# Table coffee pot for catering

**Who and why**
- Cafes, canteens and hotels serve brewed coffee at the table.
- Staff fill the pot, carry and pour it with one hand, and wash it by machine. They need a hinged-lid pot that survives this and still looks good.

**Capacity and size**
- Serves 1.0 L, with at least 10 mm between the coffee and the lowest place where it can spill.
- Empty mass at most 0.50 kg.
- Closed, fits a tray place 215 mm long, 125 mm wide and 180 mm high.

**Use**
- Fills a 180 mL cup in 3 s, in one stream.
- The lid opens with under 3 N, stays open by itself during filling, and stays shut unaided during pouring.
- At least 30 mm of finger room at the handle.
- Carries 1.5 times its full weight, upright or on its side, without lasting bend.
- Handle and lid can be worked with a bare hand.

**Cleaning and environment**
- Contents up to 100 °C, unpressurised.
- Mouth at least 80 mm across, for a hand with a brush.
- Every coffee-side surface can be brushed or rinsed, and drains.
- Ten lid openings and one commercial dishwasher cycle a day, for five years.
- Meets food-contact rules in its markets.
- One bright, uniform look all over.

**Business**
- 50,000 a year.
- Middle price: cost matters, but finish sells the pot.
- We are a sheet-metal catering-ware works with machining, joining, pressing, rolling and finishing. We can buy in mouldings, castings, turned parts, wire goods and fasteners.

---

## What the pot must carry

Staff fill by eye, so I size for 1.1 L. With an empty mass of 0.43 kg, the full pot weighs (1.1 + 0.43) × 9.81 = 15 N. The handle case is 1.5 times that, 22.5 N, upright and sideways.

The open lid has its own case. A push at its edge, square to the lid, acts about 242 mm above the table, and the standing ring reaches 49 mm from the axis. A free, full pot therefore tips at 15 × 49 / 242 = 3 N. That puts 3 × 103.5 = 310 N·mm on the hinge stop.

## Proportions and layout

The body is 110 mm across. Its bore area is 9,297 mm², so 1.1 L stands 118 mm deep, about 120 mm above the table. The spout's lip is lowest at about 136 mm.

| Choice | Alternative | Why it loses |
|---|---|---|
| 110 mm body | 125 mm, the width limit | 1.1 L stands 27 mm lower; the grip's 80 mm between arms shrinks to about 53 mm, too short for a hand |
| 110 mm body | 95 mm | 41 mm taller, so about 208 mm against the 180 mm limit |
| One drawn cup | Rolled tube with a welded floor | Adds wet seams, about 345 mm round the floor and one up the wall, to weld, test and polish |
| Open trough spout | Closed tube | Its inside can't be seen and is hard to brush |
| Lid held open by gravity | Spring or friction hinge | More pieces, or rubbing faces that wear in the wash |
| Moulded knob | All-metal knob | Keeps the uniform look, but at an estimated 80 °C over boiling contents it would burn the fingers |

## A vessel with one wet seam

All pieces but the knob's grip are stainless steel 304, for food contact, washing and one finish. The body is 0.6 mm sheet. At 0.8 mm it would gain about 95 g and take the pot to 0.525 kg, over the limit.

The neck leaves a 90.8 mm mouth. Its rim is rolled outward and shut on the shoulder, giving the lid a round seat. The shoulder slopes 10°, so an inverted pot drains toward its mouth.

Behind the spout is one V-shaped outlet, 36 mm high and 24 mm wide. It ends 21 mm below the shoulder bend, which leaves rim and shoulder whole. Its area is 625 mm², and a 5 mm head passes 0.6 × 625 × 313 mm/s = 117 mL/s. That leaves out the air: while coffee covers the outlet, the same head draws only 0.6 × 3.1 mm² × 9,000 mm/s = 17 mL/s in through the lid's 2 mm vent. Its lower point lies at the trough's foot, so the spout drains back. Laser seams along both edges of the spout's flange close the lap.

## A lid that needs no latch

The lid, knob and leaf weigh about 0.77 N. Their centre of mass lies about 52 mm in front of the pin and 3.2 mm above it. The knob, 55 mm from the pin, lifts with 0.77 × 52 / 55 = 0.7 N. The lid balances at about 86° and rests at 110°, where the leaf's tail meets two heels on the bracket. In pouring, its weight keeps it shut until the pot is tilted about 90°.

The stop contact is only 5.5 mm past the pin, measured along the tail, so the 3 N push becomes 310 / 5.5 = 56 N there. Ignoring its rib, the 15 × 1.5 mm leaf sees about 310 / 5.6 = 55 MPa in bending, against a yield of 205 MPa.

The lid is 0.8 mm sheet. Its edge is folded under and continues as a skirt, which centres it in the mouth with 0.5 mm of play and returns condensate. A 2 mm vent lies toward the hinge, the high side in pouring. The fold alone would keep a 0.05 mm slit that no brush reaches, so a laser seam, 0.8 mm wide, shuts it all round. Beside the seam stays an open groove, 0.4 mm wide at its root, which slopes down into the mouth and drains.

The knob's grip is a bought-in moulding of black, glass-filled PPS. A steel knob would reach an estimated 80 °C over boiling contents. With each side weighted by its thermal effusivity in W·√s/(m²·K), skin at 33 °C would meet that steel at (7,900 × 80 + 1,100 × 33) / 9,000 = 74 °C. A PPS grip just as hot gives (700 × 80 + 1,100 × 33) / 1,800 = 51 °C, which fingers bear for the few seconds of a lift. The grip's band starts 12 mm above the lid, to keep fingertips off the steel. Its stem sits in a steel base on the lid, whose wall is staked into the stem's groove at three points. That leaves no thread to work loose in the wash and no hole in the lid.

## One bracket for hinge and handle

Only 6.5 mm of straight wall lies above the handle's upper root, too little for a separate seat. The hinge bracket therefore has a 24 mm wide curved foot, and the handle's tab is welded into its channel. The foot spreads both loads over the thin wall through four spot welds.

The roots are 105.5 mm apart. The full pot pulls the upper one outward with 15 × 55 / 105.5 = 7.8 N and presses the lower one inward equally.

The handle is a 1.5 mm strap. If each arm takes half of 22.5 N as a plain cantilever, the 14 mm wide lower arm sees 11.25 × 45 / 5.25 = 96 MPa. A 1.0 mm strap would see 217 MPa and yield. The grip is pressed to a channel with its round back toward the fingers.

## Making 50,000 a year

This volume pays for press tools.

| Piece | Stock | Process | What it asks of the shape |
|---|---|---|---|
| Body | 0.6 mm sheet | Draw three times with an anneal, pierce, roll neck and rim, trim outlet, polish | 6 mm heel; straight wall until necking |
| Spout | 0.6 mm sheet | Blank, press, trim, tumble | Open toward one pull, rounded nose |
| Hinge bracket | 1.5 mm sheet | Blank, press, trim, pierce in line | Open channel |
| Handle | 1.5 mm sheet | Blank, form in two strokes, tumble, polish | Upper tab turned up; turned down, it would be an undercut |
| Lid | 0.8 mm sheet | Draw, trim, roll the fold, seam it by laser, drill vent, polish | Domed crown, flat knob seat |
| Hinge leaf | 1.5 mm sheet | Blank as a cross, form, pierce in line | Ears fold from outside the strip |
| Knob base | 0.6 mm sheet | Draw, trim, polish | Straight cup, open to a spot-weld electrode |
| Knob grip | Glass-filled PPS | Bought-in moulding | Groove round the stem, so the mould splits along the axis |
| Hinge pin | Wire | Cold head, polish, rivet at assembly | Shoulder takes the riveting force |

Sheet, wire and the moulded grip are all that is bought; the hinge pin is the only fastener.

## Assembly sets the hinge

1. Weld the spout to the body and test for leaks.
2. Spot weld the bracket, then weld the handle to bracket and wall.
3. Spot weld the knob base to the lid.
4. Seat the lid. Hang the leaf on a setting pin and weld it to the lid, which takes up the tolerances.
5. Remove the setting pin; pickle, dress, buff and passivate.
6. Press the grip's stem into the knob base and stake the base's wall into its groove.
7. Fit the hinge pin and rivet it in one ear only, so the hinge stays free.

## Check against the brief

| Target | Verdict |
|---|---|
| 1.0 L, 10 mm margin | Met: about 16 mm even at 1.1 L |
| 0.50 kg | Met: 0.43 kg |
| 215 × 125 × 180 mm | Met: about 190 × 110 × 167 mm |
| 80 mm mouth | Met: 90.8 mm |
| 180 mL in 3 s, one stream | To be tested; outlet estimate 117 mL/s, but the vent lets in only about 17 mL/s of air against the 60 mL/s needed. It must grow, unless enough air is shown to leak in past the lid's seat |
| Lid under 3 N | Met at the knob: 0.7 N. Missed at the thumb tail: about 5 N hooked back, 17 N pressed down |
| Stays open; stays shut in pouring | Stays open: met, 110° stop. Stays shut: met to about 90° of tilt; the last coffee, below the outlet, needs about that much, so emptying is to be tested |
| 30 mm finger room | Met: 35 mm, at the bracket's foot |
| 1.5 times full weight | To be tested; strap estimate 96 MPa upright. The spot welds and the 0.6 mm wall behind them are still to be worked out |
| Bare-hand use | Handle and knob to be tested; estimate for skin on the moulded grip 51 °C, where a steel knob would give 74 °C |
| Coffee side cleanable, drains | Met inside body, spout and lid, where a 0.8 mm wide seam covers the fold's 0.05 mm slit; the body's rolled rim keeps another slit on its outside. The lid's seam is one more wet seam to weld and test, and may mark the polished dome |
| Five years' duty | To be tested, with the grip's staking |
| Food contact | To be tested |
| Uniform look | Met by the steel pieces, all polished; missed at the knob's black grip, which needs a bright finish unless the buyer agrees to black |
| 50,000 a year, middle price | Process suits the volume; not costed |

These weak spots stay open; whether the two that hold wash water will do is still to be asked of the buyer:

- The open stop can be bent if someone holds the pot and pushes the lid's edge. I estimate yield of the leaf from about 11 N, to be tested; the 0.8 mm lid at the end of the leaf's foot may yield sooner and must be calculated before release.
- The tail is short. Hooked back it needs about 5 N; pressed straight down at its top edge it has only a 2.3 mm lever and needs about 0.77 × 52 / 2.3 = 17 N. A straight tail with the 0.77 × 52 / 3 = 13 mm lever that 3 N needs there would strike the handle before 110°, and its hot steel could burn the thumb. The lid must be opened at the moulded knob instead. If the buyer, not yet asked, wants thumb opening, tail and handle must be redrawn.
- The handle's upper load reaches the wall only through the bracket.
- The recessed floor holds about 5 mL of water when the pot is washed upside down.
- Wash water can seep in round the grip's stem, on the lid's outside, and dries slowly there.

design.py (build123d, millimetres) builds the pieces and their assembly, and ends with product, the parts list, where each made piece names the folder of its shop programs. Its other words: bodies: what moves as one, the first standing still; joins: how the copies of a body hold; joints: a tree, each at 0 in the pose drawn; stops: copies that meet at the end of a range; order: each copy with the way it comes from, and how far; show: about six seconds of the product at work; set: formed after fitting; carries: the load of its use; yearly: how many are made in a year; spec: the ratings, loads, sizes and flows of such a product.

FILE: design.py
"""Stainless steel coffee pot, 1.1 L, with a hinged lid."""
from math import acos, asin, atan2, cos, degrees, isclose, radians, sin, sqrt, tan

from build123d import *


WALL = 0.6  # sheet of body, spout and knob base
SHUT = 0.05  # what springs open again where an edge is rolled shut

# Body
BODY_R, BODY_H, HEEL_R = 55, 143, 6
SHOULDER_Z, SHOULDER_R, SHOULDER_SLOPE = 139, 6, 10
NECK_R, NECK_BLEND = 46, 1.2  # under the lid's edge
BEAD_R = 1.2  # the rim is rolled over until its edge shuts on the shoulder
FLOOR_R, FLOOR_STEP, FLOOR_RISE, FLOOR_BLEND = 40, 3, 1, 4  # recess inside the standing ring
OUTLET_Z, OUTLET_H, OUTLET_R = 77, 36, 6  # one opening behind the spout, which drains it and lets a brush in

# Spout
SPOUT_Z, SPOUT_H, SPOUT_REACH, LIP_SLOPE = 137, 67, 27.5, 8
RIDGE_L, RIDGE_LEAN, CHIN_R = 60, 20, 12
NOSE_R, NOSE_ANGLE, FLANK_R, FLANK_ANGLE = 5, 46, 68, 38
FLANGE_TAPER, FLANGE_END_R, FLANGE_BLEND = 14, 10.5, 2.5
FLANGE_WRAP = 28  # the flange's top ends follow the shoulder, so that the seam is shut up to the lip

# Lid
LID_R, DOME_R, DOME_FLAT_R, DOME_BLEND = 48.5, 230, 8, 40
LID_T = 0.8  # bears the leaf's foot at the stop
SKIRT_L, SKIRT_TAPER, SKIRT_PLAY = 3, 12, 0.5  # its edge is folded under and down into the mouth, where it drips
SEAM_R = 0.4  # the laser seam that shuts the slit in the fold
VENT_D, VENT_X = 2, 27

# Knob: a moulded grip, its stem staked into a drawn steel base
KNOB_D, KNOB_H, KNOB_BAND, KNOB_EDGE_R = 26, 18, 6, 1.2  # high enough to keep fingertips off the hot lid
KNOB_SEAT_D, KNOB_SEAT_H, KNOB_NECK_D = 15, 7, 16  # the grip's neck rests on the base's rim and covers its edge
KNOB_GROOVE = 2, 0.6, 4.5  # width, depth and height above the lid

# Hinge
PIN_X, PIN_Z, PIN_HEAD_D, PIN_HEAD_H = 55, 144.5, 4, 1.2
PIN_D, PIN_PLAY, END_PLAY = 3, 0.2, 0.25  # play in the bores, and at each side of the bracket
TENON_D, TENON_PLAY, TENON_LEAD = 2.4, 0.1, 0.4  # riveted in the far ear, against the pin's shoulder
LEAF_T, LEAF_W, LEAF_BEND_R, LEAF_CORNER_R = 1.5, 15, 4, 0.8
EAR_R, EAR_FOLD_R = 4.5, 0.75  # folded tight, as annealed sheet allows
FOOT_L, FOOT_SLOPE = 11, 10
COIN = 0.25  # the foot is coined to the lid's dome
TAIL_SLOPE, TAIL_OVER_PIN, TAIL_PAST_PIN = 35, 4.5, 7
RIB_R, RIB_H, RIB_SLOPE = 3, 1.6, 16  # stiffens the bend, and runs out along the tail
BRACKET_T, BRACKET_LEAN, SIDE_X = 1.5, 35, 56.5
CHEEK_R, CHEEK_SLOPE = 3.9, 55  # its sides rise to two cheeks between the ears
SADDLE_W, SADDLE_Z = 24, 107  # width and lower end of its foot, which is curved to the wall
FLARE_Z, FLARE_R = (139, 132), 4  # where it widens from the cheeks to that foot
STOP_ARM, STOP_R = 5.5, 1  # a round heel on each cheek
OPEN_ANGLE = 110  # the leaf's tail then meets both heels

# Handle
STRAP_T, HANDLE_Z, HANDLE_H = 1.5, 127.5, 105.5
UPPER_W, UPPER_SLOPE = 16, 10
LOWER_W, LOWER_SLOPE = 14, 23
UPPER_TAB, LOWER_TAB = (8, 12), (20, 16)  # width at the end and length of the weld tabs
TAB_ROOT, TAB_CORNER_R = 4, 2  # they keep the arm's width round the bend
# The grip's channel: reach of the upper and lower corner, the knee between them, and the three radii
GRIP_BACK = (35, 45), (37.5, -47.5), (4, 150, 5)
GRIP_RIM = (40, 54), (48, -30.5), (9, 120, 14)

WALL_TOP = SHOULDER_Z - SHOULDER_R * tan(radians(90 - SHOULDER_SLOPE) / 2)
BORE_R = (PIN_D + PIN_PLAY) / 2
LEAF_BEND = FOOT_SLOPE + TAIL_SLOPE
EAR_Y = LEAF_W / 2 + EAR_FOLD_R
BRACKET_W = 2 * (EAR_Y - END_PLAY)
SHANK_L = 2 * EAR_Y + LEAF_T + END_PLAY
SEAT_R = DOME_R - SHUT - LID_T  # the underside of the lid's fold, which lies on the rim
DOME_CENTRE = Vector(0, -BEAD_R - sqrt((SEAT_R - BEAD_R) ** 2 - (NECK_R - WALL + BEAD_R) ** 2))
LID_H = DOME_CENTRE.Y + sqrt(DOME_R ** 2 - DOME_FLAT_R ** 2) + LID_T


def polar(length, angle):
    return Vector(length * cos(radians(angle)), length * sin(radians(angle)))


def ramp(run, angle):
    return Vector(run, run * tan(radians(angle)))


def crossing(a, a_angle, b, b_angle):
    return Axis(a, polar(1, a_angle)).intersect(Axis(b, polar(1, b_angle)))


def parallel(line, distance):
    """The straights and arcs that run at a distance to the left of a line; to its right if negative."""
    with BuildLine() as beside:
        for edge in line.order_edges():
            start, middle, end = (edge @ u + (edge % u).rotate(Axis.Z, 90) * distance for u in (0, 0.5, 1))
            if edge.geom_type == GeomType.LINE:
                Line(start, end)
            else:
                ThreePointArc(start, middle, end)
    return beside.wire()


def sheet(line, thickness):
    """The section of a sheet that lies along a line."""
    other = parallel(line, thickness)
    with BuildSketch() as section:
        with BuildLine():
            add([line, other])
            Line(line @ 0, other @ 0)
            Line(line @ 1, other @ 1)
        make_face()
    return section.face()


def across_sheet(edges, thickness):
    """The corners of a sheet's outline."""
    return edges.filter_by(GeomType.LINE).filter_by(lambda edge: isclose(edge.length, thickness, abs_tol=1e-3))


def body_line(cup_h=None):
    """The body's outside from the floor's centre to the rim; with cup_h, the straight cup before necking."""
    floor = [(0, FLOOR_RISE), (FLOOR_R, FLOOR_RISE), (FLOOR_R + FLOOR_STEP, 0), (BODY_R, 0)]
    radii = [FLOOR_BLEND, FLOOR_BLEND, HEEL_R]
    shoulder, neck = Vector(BODY_R, SHOULDER_Z), Vector(NECK_R, BODY_H - BEAD_R)
    with BuildLine() as line:
        if cup_h:
            FilletPolyline(*floor, (BODY_R, cup_h), radius=radii)
        else:
            FilletPolyline(*floor, shoulder, shoulder + ramp(NECK_R - BODY_R, -SHOULDER_SLOPE), neck,
                           radius=[*radii, SHOULDER_R, NECK_BLEND])
            bead = JernArc(neck, (0, 1), BEAD_R - WALL, -180 - SHOULDER_SLOPE)
            Line(bead @ 1, bead @ 1 + (bead % 1) * ((shoulder - bead @ 1).dot(bead % 1) - SHUT))
    return line.wire()


def outlet_corners(inset=0):
    """The V of the outlet, before its corners are rounded."""
    point = OUTLET_Z + OUTLET_R - (OUTLET_R - inset) / sin(radians(FLANGE_TAPER))
    top = OUTLET_Z + OUTLET_H - inset
    half = (top - point) * tan(radians(FLANGE_TAPER))
    return [(0, point), (half, top), (-half, top)]


def make_body():
    with BuildPart() as body:
        with BuildSketch(Plane.YZ):
            add(sheet(body_line(), WALL))
        revolve()
        with BuildSketch(Plane.YZ) as outlet:
            Polygon(*outlet_corners(), align=None)
            fillet(outlet.vertices(), OUTLET_R)
        extrude(amount=-2 * BODY_R, mode=Mode.SUBTRACT)
    return body.part


def pot_form(x, z, offset, wrap):
    """The pot as a solid about a piece's origin, grown by an offset; past wrap its shoulder runs on as a cone."""
    with BuildPart() as form:
        with BuildSketch(Plane.YZ):
            with BuildLine():
                wall = Line((BODY_R + offset, -BODY_H), (BODY_R + offset, WALL_TOP))
                shoulder = JernArc(wall @ 1, wall % 1, SHOULDER_R + offset, wrap)
                top = shoulder @ 1 + (shoulder % 1) * BODY_R
                Polyline(shoulder @ 1, top, (0, top.Y), (0, -BODY_H), wall @ 0)
            make_face()
        revolve()
    return Pos(-x, 0, -z) * form.part


def spout_form(inset):
    """The trough blended into the pot's wall, as a solid: the spout's outside, or with an inset its inside."""
    tip = Vector(-BODY_R, 0) + ramp(-SPOUT_REACH, -LIP_SLOPE)
    chin = Plane(origin=(tip.X, 0, tip.Y)).rotated((0, -RIDGE_LEAN, 0)).offset(-RIDGE_L)
    with BuildPart() as form:
        with BuildSketch(chin) as trough:
            with BuildLine():
                nose = CenterArc((NOSE_R, 0), NOSE_R - inset, 180 - NOSE_ANGLE, 2 * NOSE_ANGLE)
                near = JernArc(nose @ 1, nose % 1, FLANK_R - inset, FLANK_ANGLE)
                far = JernArc(nose @ 0, -(nose % 0), FLANK_R - inset, -FLANK_ANGLE)
                Line(near @ 1, far @ 1)
            make_face()
        extrude(amount=2 * RIDGE_L)
        with BuildSketch(chin):
            add(trough.sketch_local)
            split(bisect_by=Plane.YZ.offset(CHIN_R - WALL), keep=Keep.BOTTOM)
        revolve(axis=Axis(chin.origin + chin.x_dir * CHIN_R, (0, -1, 0)), revolution_arc=90)
        add(pot_form(0, SPOUT_Z, WALL - inset, FLANGE_WRAP))
        split(bisect_by=Plane.XY.offset(SPOUT_H / 6), keep=Keep.BOTTOM)
        fillet(form.edges().filter_by(GeomType.BSPLINE), FLANGE_BLEND + inset)
    return form.part


def make_spout():
    with BuildPart() as spout:
        add(spout_form(0))
        add(spout_form(WALL), mode=Mode.SUBTRACT)
        with BuildSketch(Plane.YZ):  # outline of the flange
            with BuildLine():
                end = CenterArc((0, FLANGE_END_R - SPOUT_H), FLANGE_END_R, 180 + FLANGE_TAPER, 180 - 2 * FLANGE_TAPER)
                Polyline(end @ 1, end @ 1 + (end % 1) * 2 * SPOUT_H, end @ 0 - (end % 0) * 2 * SPOUT_H, end @ 0)
            make_face()
        extrude(amount=-2 * BODY_R, mode=Mode.INTERSECT)
        split(bisect_by=Plane(origin=(-BODY_R, 0, 0)).rotated((0, LIP_SLOPE, 0)), keep=Keep.BOTTOM)
    return spout.part


def lid_line(cup_h=None):
    """The lid's inside: the knob's flat seat, dome, fold and skirt; with cup_h, the drawn shell before folding."""
    edge_r = 2 * LID_T if cup_h else SHUT / 2
    slope = degrees(asin((LID_R - LID_T - edge_r) / (DOME_R - edge_r)))
    root = degrees(asin((NECK_R - WALL - SKIRT_PLAY + LID_T) / (SEAT_R - LID_T)))
    with BuildLine() as line:
        flat = Line((0, LID_H - LID_T), (DOME_FLAT_R, LID_H - LID_T))
        dome = RadiusArc(flat @ 1, DOME_CENTRE + polar(DOME_R, 90 - slope), DOME_R)
        fillet(line.vertices().sort_by(Axis.X)[1], DOME_BLEND)
        edge = JernArc(dome @ 1, dome % 1, edge_r, slope - 90 if cup_h else -180)
        if cup_h:
            PolarLine(edge @ 1, cup_h, -90)
        else:
            fold = JernArc(edge @ 1, edge % 1, DOME_R - SHUT, slope - root)
            turn = JernArc(fold @ 1, fold % 1, 2 * LID_T, 90 + root - SKIRT_TAPER)
            PolarLine(turn @ 1, SKIRT_L, -90 - SKIRT_TAPER)
    return line.wire()


def make_lid():
    line = lid_line()
    with BuildPart() as lid:
        with BuildSketch(Plane.YZ):
            add(sheet(line, LID_T))
            with Locations(line.order_edges()[-2] @ 0.25):  # the seam, where the skirt turns down from the dome
                Circle(SEAM_R)
        revolve()
        with Locations((VENT_X, 0)):
            Hole(VENT_D / 2)
    return lid.part


def knob_base_line(trim=0):
    """The outside of the knob's base: floor and wall."""
    with BuildLine() as line:
        FilletPolyline((0, 0), (KNOB_SEAT_D / 2, 0), (KNOB_SEAT_D / 2, KNOB_SEAT_H + trim), radius=KNOB_EDGE_R)
    return line.wire()


def make_knob_base():
    with BuildPart() as base:
        with BuildSketch(Plane.YZ):
            add(sheet(knob_base_line(), WALL))
        revolve()
    return base.part


def make_knob_grip():
    """The knob's moulded grip, about the seat of its base on the lid."""
    stem_r = KNOB_SEAT_D / 2 - WALL
    groove_w, groove_depth, groove_z = KNOB_GROOVE
    with BuildPart() as grip:
        with BuildSketch(Plane.YZ):
            with BuildLine():
                FilletPolyline((KNOB_NECK_D / 2, KNOB_SEAT_H), (KNOB_D / 2, KNOB_H - KNOB_BAND), (KNOB_D / 2, KNOB_H),
                               (0, KNOB_H), radius=KNOB_EDGE_R)
                Polyline((0, KNOB_H), (0, KNOB_EDGE_R), (stem_r, KNOB_EDGE_R), (stem_r, KNOB_SEAT_H),
                         (KNOB_NECK_D / 2, KNOB_SEAT_H))
            make_face()
            with Locations((stem_r, groove_z)):
                Rectangle(2 * groove_depth, groove_w, mode=Mode.SUBTRACT)
        revolve()
    return grip.part


def leaf_line():
    """The leaf's underside about the pin, with the tail along x and the foot on the lid's dome."""
    seat = DOME_CENTRE + polar(DOME_R + LID_T - COIN, 90 - FOOT_SLOPE) - Vector(PIN_X, PIN_Z - BODY_H)
    tip = Vector(TAIL_PAST_PIN, TAIL_OVER_PIN)
    knee = crossing(seat.rotate(Axis.Z, -TAIL_SLOPE), -LEAF_BEND, tip, 0)
    with BuildLine() as line:
        FilletPolyline(knee - polar(FOOT_L, -LEAF_BEND), knee, tip, radius=LEAF_BEND_R)
    return line.wire()


def leaf_seat():
    """The lid as the leaf lies on it."""
    return Rot(0, TAIL_SLOPE, 0) * Pos(-PIN_X, 0, BODY_H - PIN_Z) * make_lid()


def make_hinge_leaf():
    line = leaf_line()
    bend = line.edges().filter_by(GeomType.CIRCLE)[0] @ 0.5
    rib = Pos(bend.X, 0, bend.Y) * Rot(0, 90 + RIB_SLOPE, 0) * Pos(RIB_R - RIB_H - LEAF_T, 0, 0)
    with BuildLine() as ear_inside:
        fold = JernArc((LEAF_W / 2, TAIL_OVER_PIN), (1, 0), EAR_FOLD_R, -90)
        Line(fold @ 1, (EAR_Y, -EAR_R))
    with BuildPart() as ears:
        with BuildSketch(Plane.YZ):
            add(sheet(ear_inside.wire(), LEAF_T))
            mirror(about=Plane.YZ)
        extrude(amount=EAR_R, both=True)
        with BuildSketch(Plane.XZ):
            SlotCenterPoint((0, TAIL_OVER_PIN), (0, 0), 2 * EAR_R)
            Circle((TENON_D + TENON_PLAY) / 2, mode=Mode.SUBTRACT)
        extrude(amount=LEAF_W, both=True, mode=Mode.INTERSECT)
        with BuildSketch(Plane.XZ):
            Circle(BORE_R)
        extrude(amount=LEAF_W, mode=Mode.SUBTRACT)
    with BuildPart() as leaf:
        with Locations(rib):
            Cylinder(RIB_R, 5 * RIB_R)
        with BuildSketch(Plane.XZ):
            add(sheet(line, -3 * RIB_R))
        extrude(amount=RIB_R, both=True, mode=Mode.SUBTRACT)
        with BuildSketch(Plane.XZ):  # foot and tail
            add(sheet(line, LEAF_T))
        extrude(amount=LEAF_W / 2, both=True)
        fillet(across_sheet(leaf.edges(), LEAF_T), LEAF_CORNER_R)
        with Locations(rib):
            Cylinder(RIB_R - LEAF_T, 5 * RIB_R, mode=Mode.SUBTRACT)
        add(ears.part)
        add(leaf_seat(), mode=Mode.SUBTRACT)
    return leaf.part


def pin_section(tenon_l=None):
    """Half the pin's section about its shoulder; with tenon_l, before the tenon is riveted over."""
    with BuildSketch() as section:
        Rectangle(PIN_D / 2, SHANK_L, align=Align.MIN)
        Rectangle(TENON_D / 2, tenon_l or LEAF_T, align=(Align.MIN, Align.MAX))
        heads = [(SHANK_L, PIN_HEAD_H)]
        if tenon_l:
            chamfer(section.vertices().group_by(Axis.Y)[0].sort_by(Axis.X)[-1], TENON_LEAD)
        else:
            heads.append((-LEAF_T, -PIN_HEAD_H))
        for seat, rise in heads:
            with BuildLine():
                head = Polyline((0, seat + rise), (0, seat), (PIN_HEAD_D / 2, seat))
                TangentArc(head @ 0, head @ 1, tangent=(1, 0))
            make_face()
    return section.face()


def make_hinge_pin(tenon_l=None):
    with BuildPart() as pin:
        with BuildSketch(Plane.XZ):
            add(pin_section(tenon_l))
        revolve()
    return pin.part


def bracket_form(inset):
    """The bracket's channel about the pin, as a solid: its outside, or with an inset its inside."""
    top, bottom = 2 * CHEEK_R, SADDLE_Z - PIN_Z - 2 * CHEEK_R
    with BuildLine() as outside:
        FilletPolyline((SADDLE_W / 2, bottom), (SADDLE_W / 2, FLARE_Z[1] - PIN_Z), (BRACKET_W / 2, FLARE_Z[0] - PIN_Z),
                       (BRACKET_W / 2, top), radius=FLARE_R)
    side = parallel(outside.wire(), inset)
    with BuildPart() as form:
        with BuildSketch(Plane.YZ):
            with BuildLine():
                add(side)
                Polyline(side @ 1, (0, top), (0, bottom), side @ 0)
            make_face()
            mirror(about=Plane.YZ)
        extrude(amount=SADDLE_W, both=True)
        add(pot_form(PIN_X, PIN_Z, inset, BRACKET_LEAN), mode=Mode.SUBTRACT)
        # Both folds, where the sides leave the pot's wall
        folds = form.edges().filter_by(lambda edge: edge.center().X < CHEEK_R and abs(edge.center().Y) > CHEEK_R)
        fillet(folds, 2 * BRACKET_T - inset)
    return form.part


def bracket_side():
    """The outline of the bracket's sides about the pin: a low edge up the foot, the heel and the cheek."""
    open_tail, foot = TAIL_SLOPE - OPEN_ANGLE, Vector(SIDE_X - PIN_X, SADDLE_Z - PIN_Z)
    centre = polar(TAIL_OVER_PIN - STOP_R, open_tail + 90) + polar(STOP_ARM, open_tail)
    back = degrees(atan2(centre.Y, centre.X) + acos((CHEEK_R - STOP_R) / centre.length))
    with BuildSketch() as side:
        with BuildLine():
            heel = CenterArc(centre, STOP_R, BRACKET_LEAN - 90, back + 90 - BRACKET_LEAN)
            cheek = CenterArc((0, 0), CHEEK_R, back, CHEEK_SLOPE + 90 - back)
            front = cheek @ 1 - polar(SADDLE_W, CHEEK_SLOPE)
            FilletPolyline(foot, crossing(foot, 90, heel @ 0, BRACKET_LEAN), heel @ 0, radius=FLARE_R)
            Line(heel @ 1, cheek @ 0)
            Polyline(cheek @ 1, front, (front.X, foot.Y), foot)
        make_face()
        Circle(BORE_R, mode=Mode.SUBTRACT)
    return side.face()


def make_hinge_bracket():
    with BuildPart() as bracket:
        add(bracket_form(0))
        add(bracket_form(BRACKET_T), mode=Mode.SUBTRACT)
        with BuildSketch(Plane.XZ):
            add(bracket_side())
        extrude(amount=SADDLE_W, both=True, mode=Mode.INTERSECT)
    return bracket.part


def strap_edges(reach, knee, radii):
    """The strap's side toward the pot, about its upper root: upper tab and arm, grip, lower arm and tab."""
    upper, lower = Vector(BRACKET_T, 0), Vector(0, -HANDLE_H)
    shoulder = upper + (0, WALL_TOP - HANDLE_Z + (SHOULDER_R + BRACKET_T) * tan(radians(BRACKET_LEAN) / 2))
    with BuildLine() as line:
        FilletPolyline(shoulder + polar(TAB_ROOT, 90 + BRACKET_LEAN), shoulder, upper, upper + ramp(reach[0], -UPPER_SLOPE),
                       knee, lower + ramp(reach[1], LOWER_SLOPE), lower, lower - (0, LOWER_TAB[1]),
                       radius=[SHOULDER_R + BRACKET_T, 2 * STRAP_T, *radii, 2 * STRAP_T])
    edges = line.wire().order_edges()
    return edges[:5], edges[5:-3], edges[-3:]


def grip_sections():
    """Plane, half width and depth of the grip's channel, which fades out into both arms."""
    runs = strap_edges(*GRIP_BACK)[1]
    back, rim = Wire(runs), [edge for run in strap_edges(*GRIP_RIM) for edge in run]
    places = [0]
    for run in runs:
        places += [places[-1] + run.length / back.length * k / 6 for k in range(1, 7)]
    for u in places:
        at, out = back @ u, (back % u).rotate(Axis.Z, 90)
        depth = min((p - at).length for edge in rim for p in edge.find_intersection_points(Axis(at, out)))
        plane = Plane((at.X, 0, at.Y), x_dir=(out.X, 0, out.Y), z_dir=(-out.Y, 0, out.X))
        yield plane, (UPPER_W + (LOWER_W - UPPER_W) * u) / 2, depth


def channel(half, depth, inset):
    """Points across the round-backed channel, inset from the fingers' side."""
    return [Vector(depth * v ** 4, half * v) + Vector(half, -4 * depth * v ** 3).normalized() * inset
            for v in (k / 6 for k in range(-6, 7))]


def strap_end(arm, seat, outline):
    """An arm and its weld tab, which is curved to the pot and stands off it by seat; outline is one half, seen from the pot."""
    with BuildPart() as end:
        for inset, mode in ((0, Mode.ADD), (STRAP_T, Mode.SUBTRACT)):
            with BuildPart(mode=mode) as form:
                with BuildSketch(Plane.XZ):
                    add(sheet(parallel(arm, inset), SADDLE_W))
                extrude(amount=SADDLE_W / 2, both=True)
                add(pot_form(BODY_R, HANDLE_Z, seat + inset, BRACKET_LEAN), mode=Mode.SUBTRACT)
                fillet(form.edges().filter_by(GeomType.ELLIPSE).sort_by_distance(arm @ 0.5)[0], 2 * STRAP_T - inset)
        with BuildSketch(Plane.YZ) as tab:
            Polygon(*outline, *((-y, z) for y, z in reversed(outline)), align=None)
            fillet(tab.vertices(), TAB_CORNER_R)
        extrude(amount=2 * BODY_R, both=True, mode=Mode.INTERSECT)
    return end.part

def make_handle():
    grip = Wire(strap_edges(*GRIP_BACK)[1])
    (upper_w, upper_l), (lower_w, lower_l) = UPPER_TAB, LOWER_TAB
    with BuildPart() as handle:
        for plane, half, depth in grip_sections():
            with BuildSketch(plane):
                with BuildLine():
                    outside, inside = Spline(channel(half, depth, 0)), Spline(channel(half, depth, STRAP_T))
                    Line(outside @ 0, inside @ 0)
                    Line(outside @ 1, inside @ 1)
                make_face()
        loft()
        add(strap_end(Wire([Edge.make_line(grip @ 0 - (grip % 0) * BODY_R, grip @ 0)]), BRACKET_T,
                      [(UPPER_W / 2, -HANDLE_H), (UPPER_W / 2, TAB_ROOT), (upper_w / 2, upper_l)]))
        add(strap_end(Wire([Edge.make_line(grip @ 1, grip @ 1 + (grip % 1) * HANDLE_H)]), 0,
                      [(lower_w / 2, -HANDLE_H - lower_l), (lower_w / 2, -HANDLE_H - 2 * TAB_ROOT),
                       (LOWER_W / 2, -HANDLE_H - TAB_ROOT), (LOWER_W / 2, 0)]))
    return handle.part


if __name__ == "__main__":
    assembly = Compound(children=[
        Location() * make_body(),  # Body-1
        Location((0, 0, SPOUT_Z)) * make_spout(),  # Spout-1
        Location((PIN_X, 0, PIN_Z)) * make_hinge_bracket(),  # Hinge bracket-1
        Location((BODY_R, 0, HANDLE_Z)) * make_handle(),  # Handle-1
        Location((0, 0, BODY_H)) * make_lid(),  # Lid-1
        Location((0, 0, BODY_H + LID_H)) * make_knob_base(),  # Knob base-1
        Location((0, 0, BODY_H + LID_H)) * make_knob_grip(),  # Knob grip-1
        Location((PIN_X, 0, PIN_Z), (0, -TAIL_SLOPE, 0)) * make_hinge_leaf(),  # Hinge leaf-1
        Location((PIN_X, EAR_Y, PIN_Z), (90, 0, 0)) * make_hinge_pin(),  # Hinge pin-1
    ])

STEEL = {"material": "stainless steel 304", "finish": "polished stainless steel"}
product = {
    "name": "Stainless steel coffee pot",
    "yearly": 50000,
    "pieces": {
        "Body": {"folder": "body", **STEEL},
        "Spout": {"folder": "spout", **STEEL},
        "Hinge bracket": {"folder": "hinge_bracket", **STEEL},
        "Handle": {"folder": "handle", **STEEL},
        "Lid": {"folder": "lid", **STEEL},
        "Hinge leaf": {"folder": "hinge_leaf", **STEEL},
        "Knob base": {"folder": "knob_base", **STEEL},
        "Knob grip": {"folder": "knob_grip", "material": "PPS plastic, glass-filled", "finish": "black moulded plastic"},
        "Hinge pin": {"folder": "hinge_pin", "set": True, **STEEL},
    },

    "bodies": {"pot": ["Body-1", "Spout-1", "Hinge bracket-1", "Handle-1"],
               "lid": ["Lid-1", "Knob base-1", "Knob grip-1", "Hinge leaf-1", "Hinge pin-1"]},
    "joins": [
        ["Spout-1", "Body-1", "weld"],  # laser seams under argon along the flange's wet and outer edges shut the lap
        ["Hinge bracket-1", "Body-1", "weld"],  # four spot welds in the curved foot, 12 apart across and 20 in height
        ["Handle-1", "Hinge bracket-1", "weld"],  # laser seam through the upper tab, round its whole lap
        ["Handle-1", "Body-1", "weld"],  # two spot welds side by side in the curved lower tab, 12 apart
        ["Hinge leaf-1", "Lid-1", "weld"],  # laser seam round the foot
        ["Knob base-1", "Lid-1", "weld"],  # spot weld through its floor, before the grip goes in
        ["Knob grip-1", "Knob base-1", "stake"],  # three dimples, not drawn, press the base's wall into the stem's groove
        ["Hinge pin-1", "Hinge leaf-1", "stake"],  # on the far ear alone, so that the hinge keeps its play
    ],
    "joints": [{"name": "lid", "type": "hinge", "on": "pot", "moves": "lid", "at": [PIN_X, 0, PIN_Z], "axis": [0, 1, 0],
                "range": [0, OPEN_ANGLE]}],
    "stops": [{"joint": "lid", "at": 0, "between": ["Lid-1", "Body-1"]},
              {"joint": "lid", "at": OPEN_ANGLE, "between": ["Hinge leaf-1", "Hinge bracket-1"]}],
    "order": [
        {"put": ["Body-1"]},
        {"put": ["Spout-1"], "from": [-1, 0, 0], "travel": 30},
        {"put": ["Hinge bracket-1"], "from": [1, 0, 0], "travel": 30},
        {"put": ["Handle-1"], "from": [1, 0, 0], "travel": 30},
        {"group": "cover", "steps": [{"put": ["Lid-1"]}, {"put": ["Knob base-1"], "from": [0, 0, 1], "travel": 20}]},
        {"put": ["@cover"], "from": [0, 0, 1], "travel": 30},
        # A setting pin lines the leaf up while it is welded to the seated lid, which takes up the tolerances
        {"put": ["Hinge leaf-1"], "from": [0, 0, 1], "travel": 30},
        {"put": ["Knob grip-1"], "from": [0, 0, 1], "travel": 20},  # after pickling and buffing
        {"put": ["Hinge pin-1"], "from": [0, -1, 0], "travel": 30},
    ],
    "show": [{"move": {"lid": OPEN_ANGLE}, "seconds": 2.5}, {"move": {"lid": OPEN_ANGLE}, "seconds": 1.5},
             {"move": {"lid": 0}, "seconds": 2}],
    "carries": [{"on": ["Body-1"], "newtons": 11}],  # 1.1 L of coffee
    "spec": {
        "size": [190, 2 * BODY_R, 167],
        "grams": 430,
        "celsius": [0, 100],
        "loads": [{"on": "Handle-1", "newtons": 15, "way": way}  # the filled pot, upright and on its side
                  for way in ([0, 0, 1], [0, 1, 0])],
        "flows": [{"of": "water", "bar": 0, "in": [-NECK_R, 0, SPOUT_Z - SPOUT_H / 2],
                   "out": [-BODY_R - SPOUT_REACH / 3, 0, SPOUT_Z - SPOUT_H / 4]}],  # coffee
    },
}
